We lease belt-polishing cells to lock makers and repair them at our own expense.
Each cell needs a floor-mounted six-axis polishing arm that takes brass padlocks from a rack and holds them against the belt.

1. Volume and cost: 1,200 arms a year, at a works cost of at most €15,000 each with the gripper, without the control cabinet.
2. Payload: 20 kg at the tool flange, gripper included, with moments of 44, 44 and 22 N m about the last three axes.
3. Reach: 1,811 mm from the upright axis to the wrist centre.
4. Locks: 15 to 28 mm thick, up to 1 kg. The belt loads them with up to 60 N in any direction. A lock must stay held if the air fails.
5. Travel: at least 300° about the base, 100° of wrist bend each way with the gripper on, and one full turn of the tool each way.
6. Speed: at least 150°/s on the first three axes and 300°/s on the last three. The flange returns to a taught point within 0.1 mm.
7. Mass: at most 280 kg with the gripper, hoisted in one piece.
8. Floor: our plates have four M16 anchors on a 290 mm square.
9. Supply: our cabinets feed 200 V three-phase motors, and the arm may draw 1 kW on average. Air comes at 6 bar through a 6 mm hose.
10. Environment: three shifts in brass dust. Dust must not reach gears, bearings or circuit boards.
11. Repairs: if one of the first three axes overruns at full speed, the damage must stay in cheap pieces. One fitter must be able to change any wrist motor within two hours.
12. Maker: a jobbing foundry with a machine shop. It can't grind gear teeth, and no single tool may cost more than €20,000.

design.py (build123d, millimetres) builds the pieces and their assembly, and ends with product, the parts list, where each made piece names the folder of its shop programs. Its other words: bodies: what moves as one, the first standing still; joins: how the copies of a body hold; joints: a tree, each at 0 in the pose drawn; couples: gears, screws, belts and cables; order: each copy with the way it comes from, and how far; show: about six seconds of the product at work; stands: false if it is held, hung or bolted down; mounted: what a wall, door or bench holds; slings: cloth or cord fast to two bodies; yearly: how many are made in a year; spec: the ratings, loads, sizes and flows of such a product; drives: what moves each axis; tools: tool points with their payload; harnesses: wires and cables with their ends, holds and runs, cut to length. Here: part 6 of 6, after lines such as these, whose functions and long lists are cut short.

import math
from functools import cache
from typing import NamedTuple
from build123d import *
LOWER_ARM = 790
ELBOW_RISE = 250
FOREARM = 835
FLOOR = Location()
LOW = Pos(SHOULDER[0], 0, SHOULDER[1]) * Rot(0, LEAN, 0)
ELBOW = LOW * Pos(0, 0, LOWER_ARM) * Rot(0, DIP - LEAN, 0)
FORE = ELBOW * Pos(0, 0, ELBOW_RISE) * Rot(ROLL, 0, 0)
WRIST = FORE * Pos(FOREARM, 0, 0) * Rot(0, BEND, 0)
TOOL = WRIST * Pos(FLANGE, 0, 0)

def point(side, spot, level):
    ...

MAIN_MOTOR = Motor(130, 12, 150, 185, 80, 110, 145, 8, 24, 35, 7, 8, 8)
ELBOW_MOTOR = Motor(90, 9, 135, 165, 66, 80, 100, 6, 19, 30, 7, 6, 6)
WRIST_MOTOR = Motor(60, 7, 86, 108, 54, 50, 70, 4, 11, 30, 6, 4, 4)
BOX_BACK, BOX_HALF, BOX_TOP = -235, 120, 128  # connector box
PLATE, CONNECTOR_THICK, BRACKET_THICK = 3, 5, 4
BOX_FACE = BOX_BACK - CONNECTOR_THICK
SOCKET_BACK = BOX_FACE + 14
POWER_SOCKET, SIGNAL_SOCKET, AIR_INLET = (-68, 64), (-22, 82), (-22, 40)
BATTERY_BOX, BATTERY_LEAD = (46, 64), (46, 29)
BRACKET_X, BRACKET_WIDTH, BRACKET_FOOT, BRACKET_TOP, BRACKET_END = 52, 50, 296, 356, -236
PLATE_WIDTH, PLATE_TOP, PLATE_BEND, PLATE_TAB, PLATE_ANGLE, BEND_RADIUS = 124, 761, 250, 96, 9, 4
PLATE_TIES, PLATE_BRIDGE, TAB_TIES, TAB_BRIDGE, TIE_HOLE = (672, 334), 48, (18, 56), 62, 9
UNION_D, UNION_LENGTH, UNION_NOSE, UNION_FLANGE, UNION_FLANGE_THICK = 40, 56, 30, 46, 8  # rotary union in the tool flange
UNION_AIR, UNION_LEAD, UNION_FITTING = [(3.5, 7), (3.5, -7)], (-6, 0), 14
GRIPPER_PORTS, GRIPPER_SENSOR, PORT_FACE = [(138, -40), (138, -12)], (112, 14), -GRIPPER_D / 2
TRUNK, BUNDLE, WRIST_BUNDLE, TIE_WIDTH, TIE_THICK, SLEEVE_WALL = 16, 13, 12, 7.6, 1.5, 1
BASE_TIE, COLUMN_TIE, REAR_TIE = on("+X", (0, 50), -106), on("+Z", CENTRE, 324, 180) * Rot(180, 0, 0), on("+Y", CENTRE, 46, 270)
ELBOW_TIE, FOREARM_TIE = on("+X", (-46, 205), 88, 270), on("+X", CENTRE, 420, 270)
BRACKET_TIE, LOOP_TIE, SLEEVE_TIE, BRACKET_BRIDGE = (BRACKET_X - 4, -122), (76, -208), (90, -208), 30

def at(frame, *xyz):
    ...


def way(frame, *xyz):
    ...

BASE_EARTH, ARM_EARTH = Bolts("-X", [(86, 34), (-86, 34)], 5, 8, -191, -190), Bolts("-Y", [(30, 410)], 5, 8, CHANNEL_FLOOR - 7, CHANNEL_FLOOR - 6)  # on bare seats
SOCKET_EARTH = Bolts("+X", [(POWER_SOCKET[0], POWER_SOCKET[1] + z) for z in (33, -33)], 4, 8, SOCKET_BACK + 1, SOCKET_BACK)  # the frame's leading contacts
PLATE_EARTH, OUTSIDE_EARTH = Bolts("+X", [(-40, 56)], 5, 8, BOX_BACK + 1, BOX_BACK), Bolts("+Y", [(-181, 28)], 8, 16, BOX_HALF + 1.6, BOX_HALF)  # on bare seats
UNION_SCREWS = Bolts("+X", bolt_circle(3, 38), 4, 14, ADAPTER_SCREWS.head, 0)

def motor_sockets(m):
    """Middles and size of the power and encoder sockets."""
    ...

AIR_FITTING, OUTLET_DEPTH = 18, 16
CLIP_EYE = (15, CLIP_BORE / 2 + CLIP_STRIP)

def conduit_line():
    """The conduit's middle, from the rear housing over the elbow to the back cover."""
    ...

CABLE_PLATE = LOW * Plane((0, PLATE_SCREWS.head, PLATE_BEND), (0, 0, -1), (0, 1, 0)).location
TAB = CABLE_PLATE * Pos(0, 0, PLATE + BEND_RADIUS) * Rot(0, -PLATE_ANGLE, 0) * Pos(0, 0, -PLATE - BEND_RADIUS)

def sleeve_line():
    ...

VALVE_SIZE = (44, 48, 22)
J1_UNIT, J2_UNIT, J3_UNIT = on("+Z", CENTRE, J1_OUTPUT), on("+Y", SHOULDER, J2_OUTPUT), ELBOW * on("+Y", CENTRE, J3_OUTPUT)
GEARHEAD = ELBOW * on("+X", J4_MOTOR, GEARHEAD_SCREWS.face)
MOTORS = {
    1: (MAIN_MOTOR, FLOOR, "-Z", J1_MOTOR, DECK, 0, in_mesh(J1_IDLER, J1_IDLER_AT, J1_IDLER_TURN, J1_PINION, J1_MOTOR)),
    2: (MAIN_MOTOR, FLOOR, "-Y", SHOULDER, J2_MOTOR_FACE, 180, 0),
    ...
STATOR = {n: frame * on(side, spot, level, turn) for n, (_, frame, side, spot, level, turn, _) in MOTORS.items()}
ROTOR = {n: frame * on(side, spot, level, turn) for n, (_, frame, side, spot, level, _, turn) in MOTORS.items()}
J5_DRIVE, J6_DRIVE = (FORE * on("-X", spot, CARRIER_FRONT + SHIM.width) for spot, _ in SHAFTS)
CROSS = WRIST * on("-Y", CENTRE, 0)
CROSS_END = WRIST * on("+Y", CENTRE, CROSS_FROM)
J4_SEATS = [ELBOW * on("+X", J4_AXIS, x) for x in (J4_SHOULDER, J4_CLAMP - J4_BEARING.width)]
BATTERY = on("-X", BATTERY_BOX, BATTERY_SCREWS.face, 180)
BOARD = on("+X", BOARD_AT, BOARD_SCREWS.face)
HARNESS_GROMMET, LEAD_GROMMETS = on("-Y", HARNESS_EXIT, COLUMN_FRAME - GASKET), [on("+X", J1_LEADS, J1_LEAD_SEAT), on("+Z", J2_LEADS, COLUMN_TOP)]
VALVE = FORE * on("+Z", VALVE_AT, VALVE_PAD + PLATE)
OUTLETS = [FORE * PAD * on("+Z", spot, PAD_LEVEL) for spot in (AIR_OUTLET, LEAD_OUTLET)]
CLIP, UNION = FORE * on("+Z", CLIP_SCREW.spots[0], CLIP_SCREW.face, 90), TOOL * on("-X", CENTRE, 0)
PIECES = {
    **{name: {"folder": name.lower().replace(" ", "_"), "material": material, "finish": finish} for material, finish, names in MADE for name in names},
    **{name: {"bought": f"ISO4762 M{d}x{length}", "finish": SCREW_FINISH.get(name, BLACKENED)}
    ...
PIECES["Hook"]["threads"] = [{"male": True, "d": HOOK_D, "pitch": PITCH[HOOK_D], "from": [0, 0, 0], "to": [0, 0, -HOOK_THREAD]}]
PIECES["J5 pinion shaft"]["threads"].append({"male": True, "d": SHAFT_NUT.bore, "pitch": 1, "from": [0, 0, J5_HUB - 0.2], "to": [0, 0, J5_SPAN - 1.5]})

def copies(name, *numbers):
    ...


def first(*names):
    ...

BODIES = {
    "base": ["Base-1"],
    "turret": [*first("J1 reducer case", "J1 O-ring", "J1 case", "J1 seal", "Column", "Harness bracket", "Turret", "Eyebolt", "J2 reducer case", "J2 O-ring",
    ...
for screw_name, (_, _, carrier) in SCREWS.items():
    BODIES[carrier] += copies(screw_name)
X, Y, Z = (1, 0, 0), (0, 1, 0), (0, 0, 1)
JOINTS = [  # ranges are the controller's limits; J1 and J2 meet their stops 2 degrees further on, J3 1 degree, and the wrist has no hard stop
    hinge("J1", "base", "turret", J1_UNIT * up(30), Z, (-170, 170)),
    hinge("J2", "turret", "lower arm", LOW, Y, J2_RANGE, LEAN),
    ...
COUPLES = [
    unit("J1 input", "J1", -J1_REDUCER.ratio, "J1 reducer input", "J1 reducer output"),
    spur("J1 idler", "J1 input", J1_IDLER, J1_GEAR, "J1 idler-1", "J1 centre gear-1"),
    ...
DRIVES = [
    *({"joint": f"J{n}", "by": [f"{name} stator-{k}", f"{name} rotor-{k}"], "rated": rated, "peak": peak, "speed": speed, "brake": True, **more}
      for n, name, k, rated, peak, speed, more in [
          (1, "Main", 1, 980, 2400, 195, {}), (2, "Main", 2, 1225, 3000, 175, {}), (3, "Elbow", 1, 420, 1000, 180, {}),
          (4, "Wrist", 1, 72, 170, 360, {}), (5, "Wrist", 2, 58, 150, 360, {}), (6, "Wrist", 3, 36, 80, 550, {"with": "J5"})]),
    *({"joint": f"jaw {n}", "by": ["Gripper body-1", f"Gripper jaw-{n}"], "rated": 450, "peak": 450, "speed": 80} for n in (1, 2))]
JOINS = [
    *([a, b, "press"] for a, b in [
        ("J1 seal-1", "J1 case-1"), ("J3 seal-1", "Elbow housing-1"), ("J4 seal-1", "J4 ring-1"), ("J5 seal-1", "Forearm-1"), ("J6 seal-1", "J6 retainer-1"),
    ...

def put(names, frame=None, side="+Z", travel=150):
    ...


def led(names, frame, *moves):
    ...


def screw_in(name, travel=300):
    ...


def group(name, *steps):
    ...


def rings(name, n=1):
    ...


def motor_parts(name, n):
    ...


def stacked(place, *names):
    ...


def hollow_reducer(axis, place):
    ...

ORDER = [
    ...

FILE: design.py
    hollow_reducer("J3", J3_UNIT),
    group("J3 motor", put(motor_parts("Elbow", 1)), *stacked(ROTOR[3], "Elbow motor O-ring", "J3 pinion", "J3 end washer", "J3 end screw")),
    group("elbow", put("Elbow housing"), put("J3 stop pin", ELBOW, "-Y"),
          put("@J3 reducer", ELBOW, "-Y"), screw_in("J3 case screw"), put("J3 seal", ELBOW, "+Y"), put("@J3 motor", ELBOW, "+Y"),
          screw_in("J3 motor screw"), put("Grease plug-5", ELBOW, "-X"), put("Grease plug-6", ELBOW, "-Z"), put(copies("J4 dowel", 1, 2), ELBOW, "+X"),
          put("Rear housing", ELBOW, "+Y", 250), screw_in("Rear housing screw")),
    put("@elbow", ELBOW, "+Y"), screw_in("J3 output screw"),

    group("flange", put("Tool flange"), put("Tool dowel", TOOL, "+X"),
          *(put(name, WRIST, "-X") for name in ("J6 pipe", "Gear dowel-3", rings("J6"), "J6 spacer", "Bevel ring")), screw_in("Bevel screw")),
    group("wrist body", put("Wrist body"), put("J6 pipe seal", WRIST, "+X"), put("@flange", WRIST, "+X"), put("J6 retainer", WRIST, "+X"), screw_in("J6 retainer screw"),
          put("J6 seal", WRIST, "+X"), put("Wrist plug-5", WRIST)),
    group("cross shaft", put("Cross shaft"), put("Crown dowel", CROSS)),
    # the cross shaft stands on its flange under the press, so that no force passes through its bearings
    group("trunnion", put("Trunnion"), put(rings("Cross", 1), CROSS, "-Z"), *stacked(CROSS, "Cross spacer", rings("Cross", 2), rings("J5"), "@cross shaft"),
          *stacked(CROSS_END, "Shim-4", "Bevel pinion", "End washer-2", "End screw-2")),
    *(group(f"J{n + 4} motor", put(motor_parts("Wrist", n + 1)),
            *stacked(ROTOR[n + 4], *(f"Wrist {name}-{n}" for name in ("motor O-ring", "pinion", "end washer", "end screw")))) for n in (1, 2)),
    group("idler", put("Idler"), put(rings("Idler"), FORE, "-X")),
    *(group(f"J{n + 4} shaft", put(f"J{n + 4} pinion shaft"), *stacked(J5_DRIVE, f"Shim-{n + 1}", rings(name, 2), f"Shaft spacer-{n}"))
      for n, name in ((1, "J5 shaft"), (2, "Shaft"))),
    group("wrist drive", put("Shaft carrier"), *stacked(J5_DRIVE, "Idler stud", copies("Holder dowel", 1, 2)), put("@J5 shaft", FORE, "+X"), put("@J6 shaft", FORE, "+X"),
          *stacked(J5_DRIVE, rings("J5 shaft"), rings("Shaft"), "Shaft nut"), led(copies("Shaft key", 1, 2), FORE, (0, 4, 0), (-100, 0, 0)),
          *stacked(J5_DRIVE, "Wrist pinion-3", "Wrist end washer-3", "Wrist end screw-3", "@idler", "Idler washer", "Idler screw",
                   "J5 gear", "Wrist end washer-4", "Wrist end screw-4", "Motor holder"), screw_in("Motor holder screw"),
          put("@J6 motor", FORE, "-X"), screw_in("J6 motor screw"), put("@J5 motor", FORE, "-X"), screw_in("J5 motor screw"), put("Bulkhead seal", FORE, "+Y")),
    group("J4 case", put("J4 case"), put(copies("Plate dowel", 1, 2), ELBOW, "-X"),
          *stacked(J4_SEATS[0], "Needle bearing", "Pinion plug", rings("J4", 1), "J4 outer spacer", "J4 inner spacer", rings("J4", 2), "J4 ring"),
          screw_in("J4 ring screw"), put("J4 seal", ELBOW, "+X"), put("Grease plug-7", ELBOW, "+Y"), put("Grease plug-8", ELBOW, "-Z")),
    group("J4 motor", put(motor_parts("Wrist", 1)), *stacked(ROTOR[4], "Gearhead input", "J4 end screw")),
    # the pinion is pressed into its bearing with an anvil under the inner ring; then the thread in the gearhead's shaft draws it on
    group("J4 plate", put("J4 motor plate"), put(rings("Pinion"), GEARHEAD, "-Z"), *stacked(GEARHEAD, "J4 pipe seal", "J4 pinion")),
    group("J4 drive", put(["Gearhead case", "Gearhead output"]), put("@J4 plate", GEARHEAD), screw_in("Gearhead screw"),
          *stacked(GEARHEAD, "End washer-1", "End screw-1")),
    group("pivot", put("Cheek pivot"), put(rings("Cheek"), FORE, "-Y"), put("Pivot grommet", FORE, "+Y")),
    group("forearm", put("Forearm"), put("J5 seal", FORE, "-Y"), put("@wrist body", FORE, "+X", 200), put("@trunnion", CROSS), put("J5 clamp ring", CROSS),
          screw_in("J5 clamp screw"), *stacked(CROSS, "J5 shim", "J5 crown wheel", "Trunnion dowel"), screw_in("Trunnion screw"), put("@pivot", FORE, "+Y"),
          put("J4 spindle", FORE, "-X"), screw_in("Spindle screw"), put("@J4 case", FORE, "-X"), put(copies("Gear dowel", 1, 2), FORE, "-X"),
          put("J4 pipe", FORE, "-X"), put("J4 gear", FORE, "-X"), screw_in("J4 gear screw"), put(copies("Carrier dowel", 1, 2), CROSS), put("Wrist plug-4", FORE, "-Z"),
          put("@J4 drive", FORE, "-X"), screw_in("J4 plate screw"), put(["Air outlet", "Outlet gland"], OUTLETS[0]),
          put("Air bracket", FORE), screw_in("Air bracket screw"), put("Valve", FORE), screw_in("Valve screw"),
          put("Hose clip", CLIP), screw_in("Clip screw")),
    put("@forearm", FORE, "+X", 250), put("J4 case screw-5", ELBOW, "+X", 60),
    led(copies("J4 case screw", 1, 2, 3, 4), ELBOW, (90, 0, 0), (0, 0, -150)), put("@J4 motor", ELBOW, "-X", 250), screw_in("J4 motor screw"),
    # conduit, ferrule, collar and back cover are strung on the harness as it is laid, and only fastened here
    put("Conduit fitting-1", ELBOW, "-Y", 30), put("Back cover", ELBOW, "-X", 30), screw_in("Back cover screw"), put("Conduit collar", ELBOW, "-X"),
    put("Conduit ferrule", ELBOW, "-X"), {"put": ["Conduit-1"], "in_place": "threaded"},
    put("@wrist drive", FORE, "-Y", 200), screw_in("Carrier screw"),  # its four plugs are mated outside the forearm, before it goes in
    *stacked(CROSS, "J6 shim", "J6 crown wheel"), screw_in("Crown screw"), *stacked(CROSS, "Side gasket", "Side cover"), screw_in("Side cover screw"), screw_in("Bar screw"),
    put(copies("Wrist plug", 1, 2, 3), CROSS), *stacked(OUTLETS[0], "Hand gasket", "Hand cover"), screw_in("Hand cover screw"),

    group("connector plate", put("Connector plate"), put("Power socket", BATTERY), screw_in("Power socket screw"),
          screw_in("Socket earth screw"), screw_in("Plate earth screw"), put("Signal socket", BATTERY),
          screw_in("Signal socket screw"), put("Air inlet", BATTERY), put(copies("Board post", 1, 2, 3, 4), BOARD), put("Encoder board", BOARD),
          screw_in("Board screw"), put("Battery box", BATTERY), screw_in("Battery box screw")),
    put("@connector plate", BATTERY), screw_in("Connector plate screw"), *stacked(BATTERY, copies("Cell", 1, 2, 3, 4), "Battery lid", "Battery lid screw"),
    # the column's cover and gasket are strung on the harness too
    group("column cover", put("Column cover"), put("Harness grommet", FLOOR, "-Y")),
    *(led([name], FLOOR, (0, -8, 0), (-200, 0, 0)) for name in ("Column gasket-1", "@column cover")), screw_in("Column cover screw"),
    put("Harness bracket", FLOOR, "-Y"), screw_in("Harness bracket screw"), put("Lead grommet-1", FLOOR, "+X"), led(["Lead grommet-2"], FLOOR, (0, 0, 14), (0, 200, 0)),
    put("Cable plate", LOW, "-Y"), screw_in("Cable plate screw"), {"put": ["Harness sleeve-1"], "in_place": "wound"},
    {"put": [*copies("Plate tie", 1, 2), *first("Tab tie", "Upper sleeve tie", "Lower sleeve tie")], "in_place": "tied"},
    put("Head cover", LOW, "-Y"), screw_in("Head cover screw"), put("Conduit grommet", ELBOW, "+Y"), put("Rear cover", ELBOW, "+Y"), screw_in("Rear cover screw"),
    put("Motor cover", FLOOR, "+Y", 250), screw_in("Motor cover screw"),

    # the tool lines are drawn out through the flange and plugged to the union, which goes in before the adapter and is turned until its pointed rod drops home
    group("union", put(["Union case", "Union shaft"]), put(copies("Union fitting", 1, 2), TOOL, "-X"), put(copies("Union fitting", 3, 4), TOOL, "+X")),
    put("@union", TOOL, "+X", 180), put("Gripper adapter", TOOL, "+X"), screw_in("Union screw"), screw_in("Adapter screw"),
    group("gripper", put(["Gripper body", *copies("Gripper jaw", 1, 2)]), put(copies("Air fitting", 1, 2), TOOL, "-Z"), put("Hook", TOOL, "-Y"),
          put(copies("Gripper dowel", 1, 2), TOOL, "-X"), put(copies("Centring sleeve", 1, 2, 3, 4), TOOL, "+Y"),
          put("Finger-1", TOOL, "+Y"), put("Jaw pad-1", TOOL, "-Z"), put("Finger-2", TOOL, "+Y"), put("Jaw pad-2", TOOL, "+Y"),
          put(copies("Finger screw", 1, 2, 3, 4), TOOL, "+Y")),
    put("@gripper", TOOL, "+X"), screw_in("Gripper screw")]


# ---------------------------------------------------------------- wiring
# The controller stands in its own cabinet, with the six servo amplifiers, the brake output and the two stop contactors that cut them.
#   200 V three-phase from the amplifiers, by the power socket: J1, J2 10 A on AWG16; J3 5 A on AWG18; J4, J5, J6 2.6 A on AWG20; an earth core each.
#   Protective earth, from the leading contacts on the power socket's frame and housing, on AWG14 to the connector plate and to the base, and on from the base
#   to the lower arm; an M8 screw outside the base takes the plant's earth. Each motor's frame has a core of its own from its amplifier as well.
#   24 V from the brake output, by the power socket: 0.8 A a brake at most, on AWG20. The brakes close without it.
#   5 V 0.6 A from the controller, by the signal socket and the board's fuse: six encoders, each on four AWG26 wires and a thin screened serial pair.
#   Each screen has a pin at its encoder's case and one on the board, whose four posts earth it to the plate; no protective earth runs over the board.
#   6 V from four cells, by the board's second fuse and its diode: keeps the encoders' counts.
#   24 V 0.2 A from the controller's tool outputs, by the signal socket: both coils of the valve and the jaw sensor, on the tool lead.
#   Air at 6 bar, from the inlet on the connector plate to the valve, and on by two hoses through the hollow wrist and its rotary union to the gripper.
# Through J1, J3 and J4 the wires lie unbraided and greased, so that each twists alone. On the stretches along those axes, 254, 210 and 275 long, that is 670, 745
# and 730 degrees a metre each way; the thickest wire bears 1,000 and a screened pair 910. The 4 mm hose bears 500: it lies greased in the ties, turns in them,
# and spreads its twist over the runs beyond.
ENCODER_NETS = ["+5V", "GND", "SD{}_P", "SD{}_N", "VBAT", "GND", "SCREEN"]
ENCODER_COLOURS = ["red", "black", "blue", "violet", "orange", "grey", "drain"]
ENCODER_PLUGS = {"J2": (1, 2), "J3": (3, 4, 5, 6)}
SIGNAL_NETS = ["+5V_IN", "GND", *(net.format(axis) for axis in MOTORS for net in ENCODER_NETS[2:4])]
TOOL_CORES = [("+24V", "brown"), ("0V", "blue"), ("HELD", "black"), ("OPEN", "white"), ("CLOSE", "grey")]
MOTOR_LEADS = {MAIN_MOTOR: ("AWG16", 10), ELBOW_MOTOR: ("AWG18", 5), WRIST_MOTOR: ("AWG20", 2.6)}
STATORS = dict(enumerate(["Main stator-1", "Main stator-2", "Elbow stator-1", *copies("Wrist stator", 1, 2, 3)], 1))


def end(copy, by, frame, spot, out, row=Y, **words):
    return {"on": copy, "by": by, "at": at(frame, *spot), "out": way(frame, *out), "row": way(frame, *row), **words}


def hold(frame, spot, along, **words):
    return {"at": at(frame, *spot), "along": way(frame, *along), **words}


def motor_ends(n):
    middles, size = motor_sockets(MOTORS[n][0])
    out = Vector(Z if n < 4 else X if n == 4 else (0, 0, -1))
    angled = {"exit": way(FORE, *Y)} if n > 4 else {}
    return {f"{name} {n}": end(STATORS[n], by, STATOR[n], Vector(x + 3 * (n < 4), y, z) + out * size / 2, out, keyed=f"coding pin {n}", fitted_in_place=True, **words, **angled)
            for (name, by, words), (x, y, z) in zip((("motor", "Mini-Fit 2x3", {"amps": 13}), ("encoder", "Micro-Fit 2x4", {})), middles)}


def motor_wires(n):
    size, amps = MOTOR_LEADS[MOTORS[n][0]]
    cores = [(f"U{n}", size, "red", amps), (f"V{n}", size, "white", amps), (f"W{n}", size, "black", amps), ("PE", size, "green-yellow", 0),
             (f"BRAKE{n}", "AWG20", "yellow", 0.8), (f"BRAKE{n}_0V", "AWG20", "blue", 0.8)]
    return [[net, f"power.{6 * n - 6 + pin}", f"motor {n}.{pin}", f"{size} {colour} PTFE", amps] for pin, (net, size, colour, amps) in enumerate(cores, 1)]


def encoder_cores(ref, n, screened):
    start = len(ENCODER_NETS) * ENCODER_PLUGS[ref].index(n)
    return [[net.format(n), str(start + pin), str(pin), colour, 0.1] for pin, (net, colour) in enumerate(zip(ENCODER_NETS, ENCODER_COLOURS), 1) if net.startswith("S") == screened]


def encoder_wires(ref, n):
    return [[net, f"{ref}.{a}", f"encoder {n}.{b}", f"AWG26 {colour} PTFE", amps] for net, a, b, colour, amps in encoder_cores(ref, n, False)]


def encoder_cable(ref, n):
    return {"kind": "2x0.08 screened twisted-pair PTFE torsion robot cable with drain wire", "d": 2.2, "from": ref, "to": f"encoder {n}", "cores": encoder_cores(ref, n, True)}


def air_hose(start, finish, d=6):
    return {"kind": "blue PU hose", "d": d, "from": start, "to": finish}


def along(frame, *spots):
    return [at(frame, *spot) for spot in spots]


ON_PLATE, ON_BRACKET, VALVE_MIDDLE = PLATE + BUNDLE / 2, BRACKET_TOP + BUNDLE / 2, VALVE_SIZE[2] / 2
ARM_HARNESS = {
    "name": "Arm", "after": "Conduit fitting-1",
    "ends": {
        "power": end("Connector plate-1", "heavy-duty", FLOOR, (SOCKET_BACK, *POWER_SOCKET), X, Z, drawn="Power socket-1", amps=16, fitted_in_place=True),
        "signal": end("Connector plate-1", "M23 19", FLOOR, (BOX_FACE + 10, *SIGNAL_SOCKET), X, drawn="Signal socket-1", fitted_in_place=True),
        "air": end("Air inlet-1", "fitting", FLOOR, (BOX_FACE + 14, *AIR_INLET), X),
        **{ref: {"board": "Encoder board-1", "ref": ref} for ref in ("J1", "J2", "J3")},
        **{name: socket for n in MOTORS for name, socket in motor_ends(n).items()},
        "base earth": end("Base earth screw-1", "ring M5", FLOOR, point("X", BASE_EARTH.spots[0], BASE_EARTH.face), (0, -1, 0), (-1, 0, 0)),
        "arm earth": end("Arm earth screw-1", "ring M5", LOW, point("Y", ARM_EARTH.spots[0], ARM_EARTH.face), (0, 0, -1), (0, -1, 0)),
        "valve lead": end("Valve-1", "M8 5", VALVE, (-12, VALVE_SIZE[1] / 2, VALVE_MIDDLE), Y, X, fitted_in_place=True),
        "air outlet": end("Air outlet-1", "fitting", OUTLETS[0], (0, 0, -OUTLET_DEPTH), (0, 0, -1))},
    "holds": {
        **{name: hold(place, (0, 0, 0), Z, tie=f"{casting}-1") for name, casting, place in (
            ("base", "Base", BASE_TIE), ("column", "Column", COLUMN_TIE), ("rear", "Rear housing", ELBOW * REAR_TIE),
            ("elbow", "Elbow housing", ELBOW * ELBOW_TIE), ("forearm", "Forearm", FORE * FOREARM_TIE))},
        **{f"fork {n}": hold(place, (0, 0, 22), Z) for n, place in enumerate(LEAD_GROMMETS, 1)},
        "bracket": hold(FLOOR, (*BRACKET_TIE, ON_BRACKET), (0, -1, 0), tie="Harness bracket-1", after="Harness bracket screw-2"),
        "loop": hold(FLOOR, (*LOOP_TIE, ON_BRACKET), (1, -0.2, 0), tie="Harness bracket-1", after="Harness bracket screw-2"),
        "tab": hold(TAB, (TAB_TIES[0], 0, ON_PLATE), (-1, 0, 0), by="Tab tie-1"),
        **{name: hold(CABLE_PLATE, (PLATE_BEND - z, 0, ON_PLATE), (-1, 0, 0), by=f"Plate tie-{n}") for n, (name, z) in enumerate(zip(("head", "plate"), PLATE_TIES), 1)}},

    "runs": [
        {"via": ["power", 185, "base"], "cover": "braid"}, *([name, 180, "base"] for name in ("signal", "air", "J2", "J3")),
        ["base earth", 135, "base"], ["plate", 85, "arm earth"],
        {"via": ["signal", 95, "J1"], "cover": "twisted"},
        ["base", 410, [-30, 0, 40], [0, 0, 70], [0, 0, 150], [0, 0, 250], "column"],
        {"via": ["column", 195, [20, 8, 352], [70, 20, 310], *along(LEAD_GROMMETS[0], (0, 0, -14), (0, 0, 4)), "fork 1"], "cover": "sleeve"},
        {"via": ["column", 125, [6, 28, 350], *along(LEAD_GROMMETS[1], (0, 0, -26), (0, 0, 4)), "fork 2"], "cover": "sleeve"},
        *({"via": [f"fork {n}", length, *bow, f"{name} {n}"], "cover": "sleeve"} for name, n, length, bow in (
            ("motor", 1, 195, [[172, 70, 290], [150, 130, 305]]), ("encoder", 1, 150, [[164, 60, 304], [146, 104, 320]]),
            ("motor", 2, 205, [[24, 70, 448], [50, 100, 500]]), ("encoder", 2, 215, [[34, 66, 450], [54, 100, 520]]))),
        {"via": ["column", 156, *along(HARNESS_GROMMET, (0, 0, -14), (0, 0, 8)), "bracket", 104, [48, -182, ON_BRACKET], "loop"], "cover": "grey braid"},
        {"via": ["loop", 424, *along(FLOOR, *(sleeve_line() @ (k / 8) for k in range(7, 0, -1))), "tab"], "cover": "grey braid"},
        {"via": ["tab", 103, "plate", 340, "head"], "cover": "braid"},
        ["head", 322, *along(LOW, (0, -188, 740), (0, -150, 778), (0, -90, LOWER_ARM)), "rear"],
        ["rear", 85, "motor 3"], ["rear", 84, "encoder 3"],
        {"via": ["rear", 620, *along(ELBOW, (0, 136, 0), (-10, 160, -3), (-33, 171, -11), (-57, 160, -19), (-67, 136, -22), *(conduit_line() @ (k / 12) for k in range(13))),
                 "elbow"], "cover": "braid", "dressed": True, "in": "Conduit-1"},
        ["elbow", 120, *along(ELBOW, (108, -30, 236), (84, 6, 244)), "motor 4"], ["elbow", 185, *along(ELBOW, (130, -44, 222), (122, -28, 268), (84, -14, 258)), "encoder 4"],
        ["elbow", 402, *along(ELBOW, (145, 0, ELBOW_RISE), (225, 0, ELBOW_RISE)), "forearm"],
        *({"via": ["forearm", length, *along(FORE, *((x, y, s * z) for x, y, z in bow)), f"{name} {n}"], **cover}  # long enough to reach out of the side opening
          for n, length, bow in ((5, 230, [(470, 12, -26), (515, 34, -38), (535, 0, -32)]), (6, 230, [(480, 20, 8), (530, 54, 12), (552, 30, 12)]))
          for name, s, cover in (("motor", 1, {"cover": "sleeve"}), ("encoder", -1, {}))),
        ["forearm", 78, "air outlet"],
        {"via": ["forearm", 275, *along(OUTLETS[1], (0, 0, -16), (0, 0, 20)), *along(FORE, (560, 56, 84)), "valve lead"], "cover": "sleeve"}],
    "wires": [*(wire for n in MOTORS for wire in motor_wires(n)),
              ["PE", "base earth.1", "arm earth.1", "AWG16 green-yellow PTFE"],
              *(wire for ref, axes in ENCODER_PLUGS.items() for n in axes for wire in encoder_wires(ref, n)),
              *([net, f"signal.{len(SIGNAL_NETS) + pin}", f"valve lead.{pin}", f"AWG24 {colour} PTFE", 0.2] for pin, (net, colour) in enumerate(TOOL_CORES, 1)),
              *([net, f"signal.{pin}", f"J1.{pin}", f"AWG24 {ENCODER_COLOURS[pin - 1 if pin < 3 else 3 - pin % 2]}", 0.6 if pin < 3 else 0.05] for pin, net in enumerate(SIGNAL_NETS, 1))],
    "cables": [*(encoder_cable(ref, n) for ref, axes in ENCODER_PLUGS.items() for n in axes), air_hose("air", "air outlet", 4)]}


def hank_turn(start, finish, radius):
    """One turn of the spare length that is taped to the hose clip."""
    return along(CLIP, *((radius * math.sin(a), start[0] + (finish[0] - start[0]) * k / 8 - radius * (1 - math.cos(a)), start[1] + (finish[1] - start[1]) * k / 8)
                         for k in range(1, 8) for a in [k * math.pi / 4]))


def tool_cables(start, finish):
    return [*(air_hose(f"{start} {port}", f"{finish} {port}") for port in "AB"),
            {"kind": "3x0.14 robot cable", "d": 3.5, "from": f"{start} S", "to": f"{finish} S",
             "cores": [[net, str(pin), str(pin), colour, 0.02] for pin, (net, colour) in enumerate(TOOL_CORES[:3], 1)]}]


HANK = [CLIP_EYE, (CLIP_EYE[0], CLIP_EYE[1] + 14), (CLIP_EYE[0] - 13, CLIP_EYE[1] + 7)]


def union_ends(copy, fittings, x, s, **words):
    air = {f"union {port}": end(f"Union fitting-{n}", "fitting", TOOL, (x + s * UNION_FITTING, *spot), (s, 0, 0), **words) for port, n, spot in zip("AB", fittings, UNION_AIR)}
    return {**air, "union S": end(copy, "lead", TOOL, (x, *UNION_LEAD), (s, 0, 0), **words)}


TOOL_LINES = {
    "name": "Tool lines", "after": "Adapter screw-8",
    "ends": {**{f"valve {port}": end("Valve-1", by, VALVE, (VALVE_SIZE[0] / 2 + 2, y, VALVE_MIDDLE), X)
                for port, by, y in (("A", "fitting", -16), ("B", "fitting", -6), ("S", "spring", 4))},
             **union_ends("Union case-1", (1, 2), -UNION_LENGTH, -1, after="Union fitting-4")},
    "holds": {"clip": hold(CLIP, (0, *CLIP_EYE), X, by="Hose clip-1"), **{f"turn {n}": hold(CLIP, (0, *HANK[n]), (1, 0.4 - 0.4 * n, 0), by="tape", on="Hose clip-1") for n in (1, 2)},
              "fan": hold(WRIST, (0, 26, 0), (0, -1, 0))},
    "runs": [["valve A", 120, "clip"], ["valve B", 110, "clip"], ["valve S", 100, "clip"],
             ["clip", 190, *hank_turn(*HANK[:2], 30), "turn 1", 235, *hank_turn(*HANK[1:], 35), "turn 2",
              314, *along(FORE, (720, 104, 66), (775, 122, 28), (825, 108, 4), (FOREARM, 72, 0), (FOREARM, 44, 0)), "fan"],
             *(["fan", length, f"union {port}"] for port, length in zip("ABS", (41, 41, 59)))],
    "cables": tool_cables("valve", "union")}
GRIPPER_LINES = {
    "name": "Gripper lines", "after": "Adapter screw-8",
    "ends": {**union_ends("Union shaft-1", (3, 4), UNION_SCREWS.head, 1),
             **{f"gripper {port}": end(f"Air fitting-{n}", "fitting", TOOL, (*spot, PORT_FACE - AIR_FITTING), (0, 0, -1)) for n, port, spot in zip((1, 2), "AB", GRIPPER_PORTS)},
             "gripper S": end("Gripper body-1", "spring", TOOL, (*GRIPPER_SENSOR, PORT_FACE), (0, 0, -1))},
    "holds": {"window": hold(TOOL, (52, 0, -48), (0.25, 0, -1))},
    "runs": [*([f"union {port}", length, "window"] for port, length in zip("ABS", (70, 56, 72))),
             *(["window", length, *along(TOOL, (80, y / 2, z - 20), (x - 20, y, z - 30)), f"gripper {port}"]
               for port, length, (x, y), z in zip("ABS", (160, 150, 110), (*GRIPPER_PORTS, GRIPPER_SENSOR), (-70, -70, PORT_FACE)))],
    "cables": tool_cables("union", "gripper")}
BATTERY_LEADS = {
    "name": "Battery", "after": "Battery box screw-1",
    "ends": {"cells": end("Battery box-1", "lead", FLOOR, (BOX_BACK + 2, *BATTERY_LEAD), X), "J4": {"board": "Encoder board-1", "ref": "J4"}},
    "runs": [["cells", 60, "J4"]],
    "wires": [["BAT", "cells.1", "J4.1", "AWG24 red", 0.01], ["GND", "cells.2", "J4.2", "AWG24 black", 0.01]]}
VALVE_FEED = {
    "name": "Valve feed", "after": "Hand cover screw-4",
    "ends": {"outlet": end("Air outlet-1", "fitting", OUTLETS[0], (0, 0, AIR_FITTING), Z), "valve": end("Valve-1", "fitting", VALVE, (2, VALVE_SIZE[1] / 2, VALVE_MIDDLE + 4), Y, X)},
    "runs": [["outlet", 215, *along(FORE, (500, 44, 104), (560, 46, 88), (612, 34, 84)), "valve"]],
    "cables": [air_hose("outlet", "valve")]}


def earth_bond(name, after, terminal, out, length, stud):
    frame = end(f"Socket earth screw-{terminal}", "ring M4", FLOOR, point("X", SOCKET_EARTH.spots[terminal - 1], SOCKET_BACK), out, X)
    return {"name": name, "after": after, "ends": {"frame": frame, "stud": stud}, "runs": [["frame", length, "stud"]], "wires": [["PE", "frame.1", "stud.1", "AWG14 green-yellow PTFE"]]}


EARTH_BONDS = [
    earth_bond("Plate bond", "Plate earth screw-1", 1, Y, 90, end("Plate earth screw-1", "ring M5", FLOOR, point("X", PLATE_EARTH.spots[0], BOX_BACK), Y, X)),
    earth_bond("Base bond", "Conduit fitting-1", 2, Y, 130, end("Base earth screw-2", "ring M5", FLOOR, point("X", BASE_EARTH.spots[1], BASE_EARTH.face), Y, (-1, 0, 0)))]
HARNESSES = [ARM_HARNESS, VALVE_FEED, TOOL_LINES, GRIPPER_LINES, BATTERY_LEADS, *EARTH_BONDS]

product = {
    "name": "Six-axis polishing arm, 20 kg, 1,811 mm",
    "yearly": 1200,
    "pieces": PIECES, "bodies": BODIES, "joins": JOINS, "joints": JOINTS, "couples": COUPLES, "drives": DRIVES, "order": ORDER, "harnesses": HARNESSES,
    "slings": [["Harness sleeve-1", "lower arm", "turret"]],
    "tools": [{"on": "Tool flange-1", "at": at(TOOL, 0, 0, 0), "payload_kg": 20}],
    "stands": False, "mounted": ["Base-1"],
    "spec": {"grams": 254000, "volts": 200, "watts": 1000,  # 250 kg arm and 4 kg gripper; mean power
             "loads": [{"joint": joint, "newton_metres": moment} for joint, moment in (("J4", 44), ("J5", 44), ("J6", 22))]},
    "show": [
        {"move": {"J1": -70, "J2": 28, "J3": -8, "J4": -72, "J5": -62, "J6": 0, "jaw 1": 4, "jaw 2": 4}, "seconds": 1.3},
        {"move": {"jaw 1": -4, "jaw 2": -4}, "seconds": 0.4},
        {"move": {"J1": 15, "J2": -12, "J3": -12, "J4": -72, "J5": -108, "J6": 90}, "seconds": 1.4},
        {"move": {"J1": 25, "J2": 12, "J3": -30, "J4": -30, "J5": -125, "J6": 50}, "seconds": 0.9},
        {"move": {"J1": 5, "J2": 12, "J3": -30, "J4": -114, "J5": -125, "J6": 270}, "seconds": 1.1},
        {"move": {"J1": 0, "J2": 0, "J3": 0, "J4": 0, "J5": 0, "J6": 0, "jaw 1": 0, "jaw 2": 0}, "seconds": 1.3}],
}
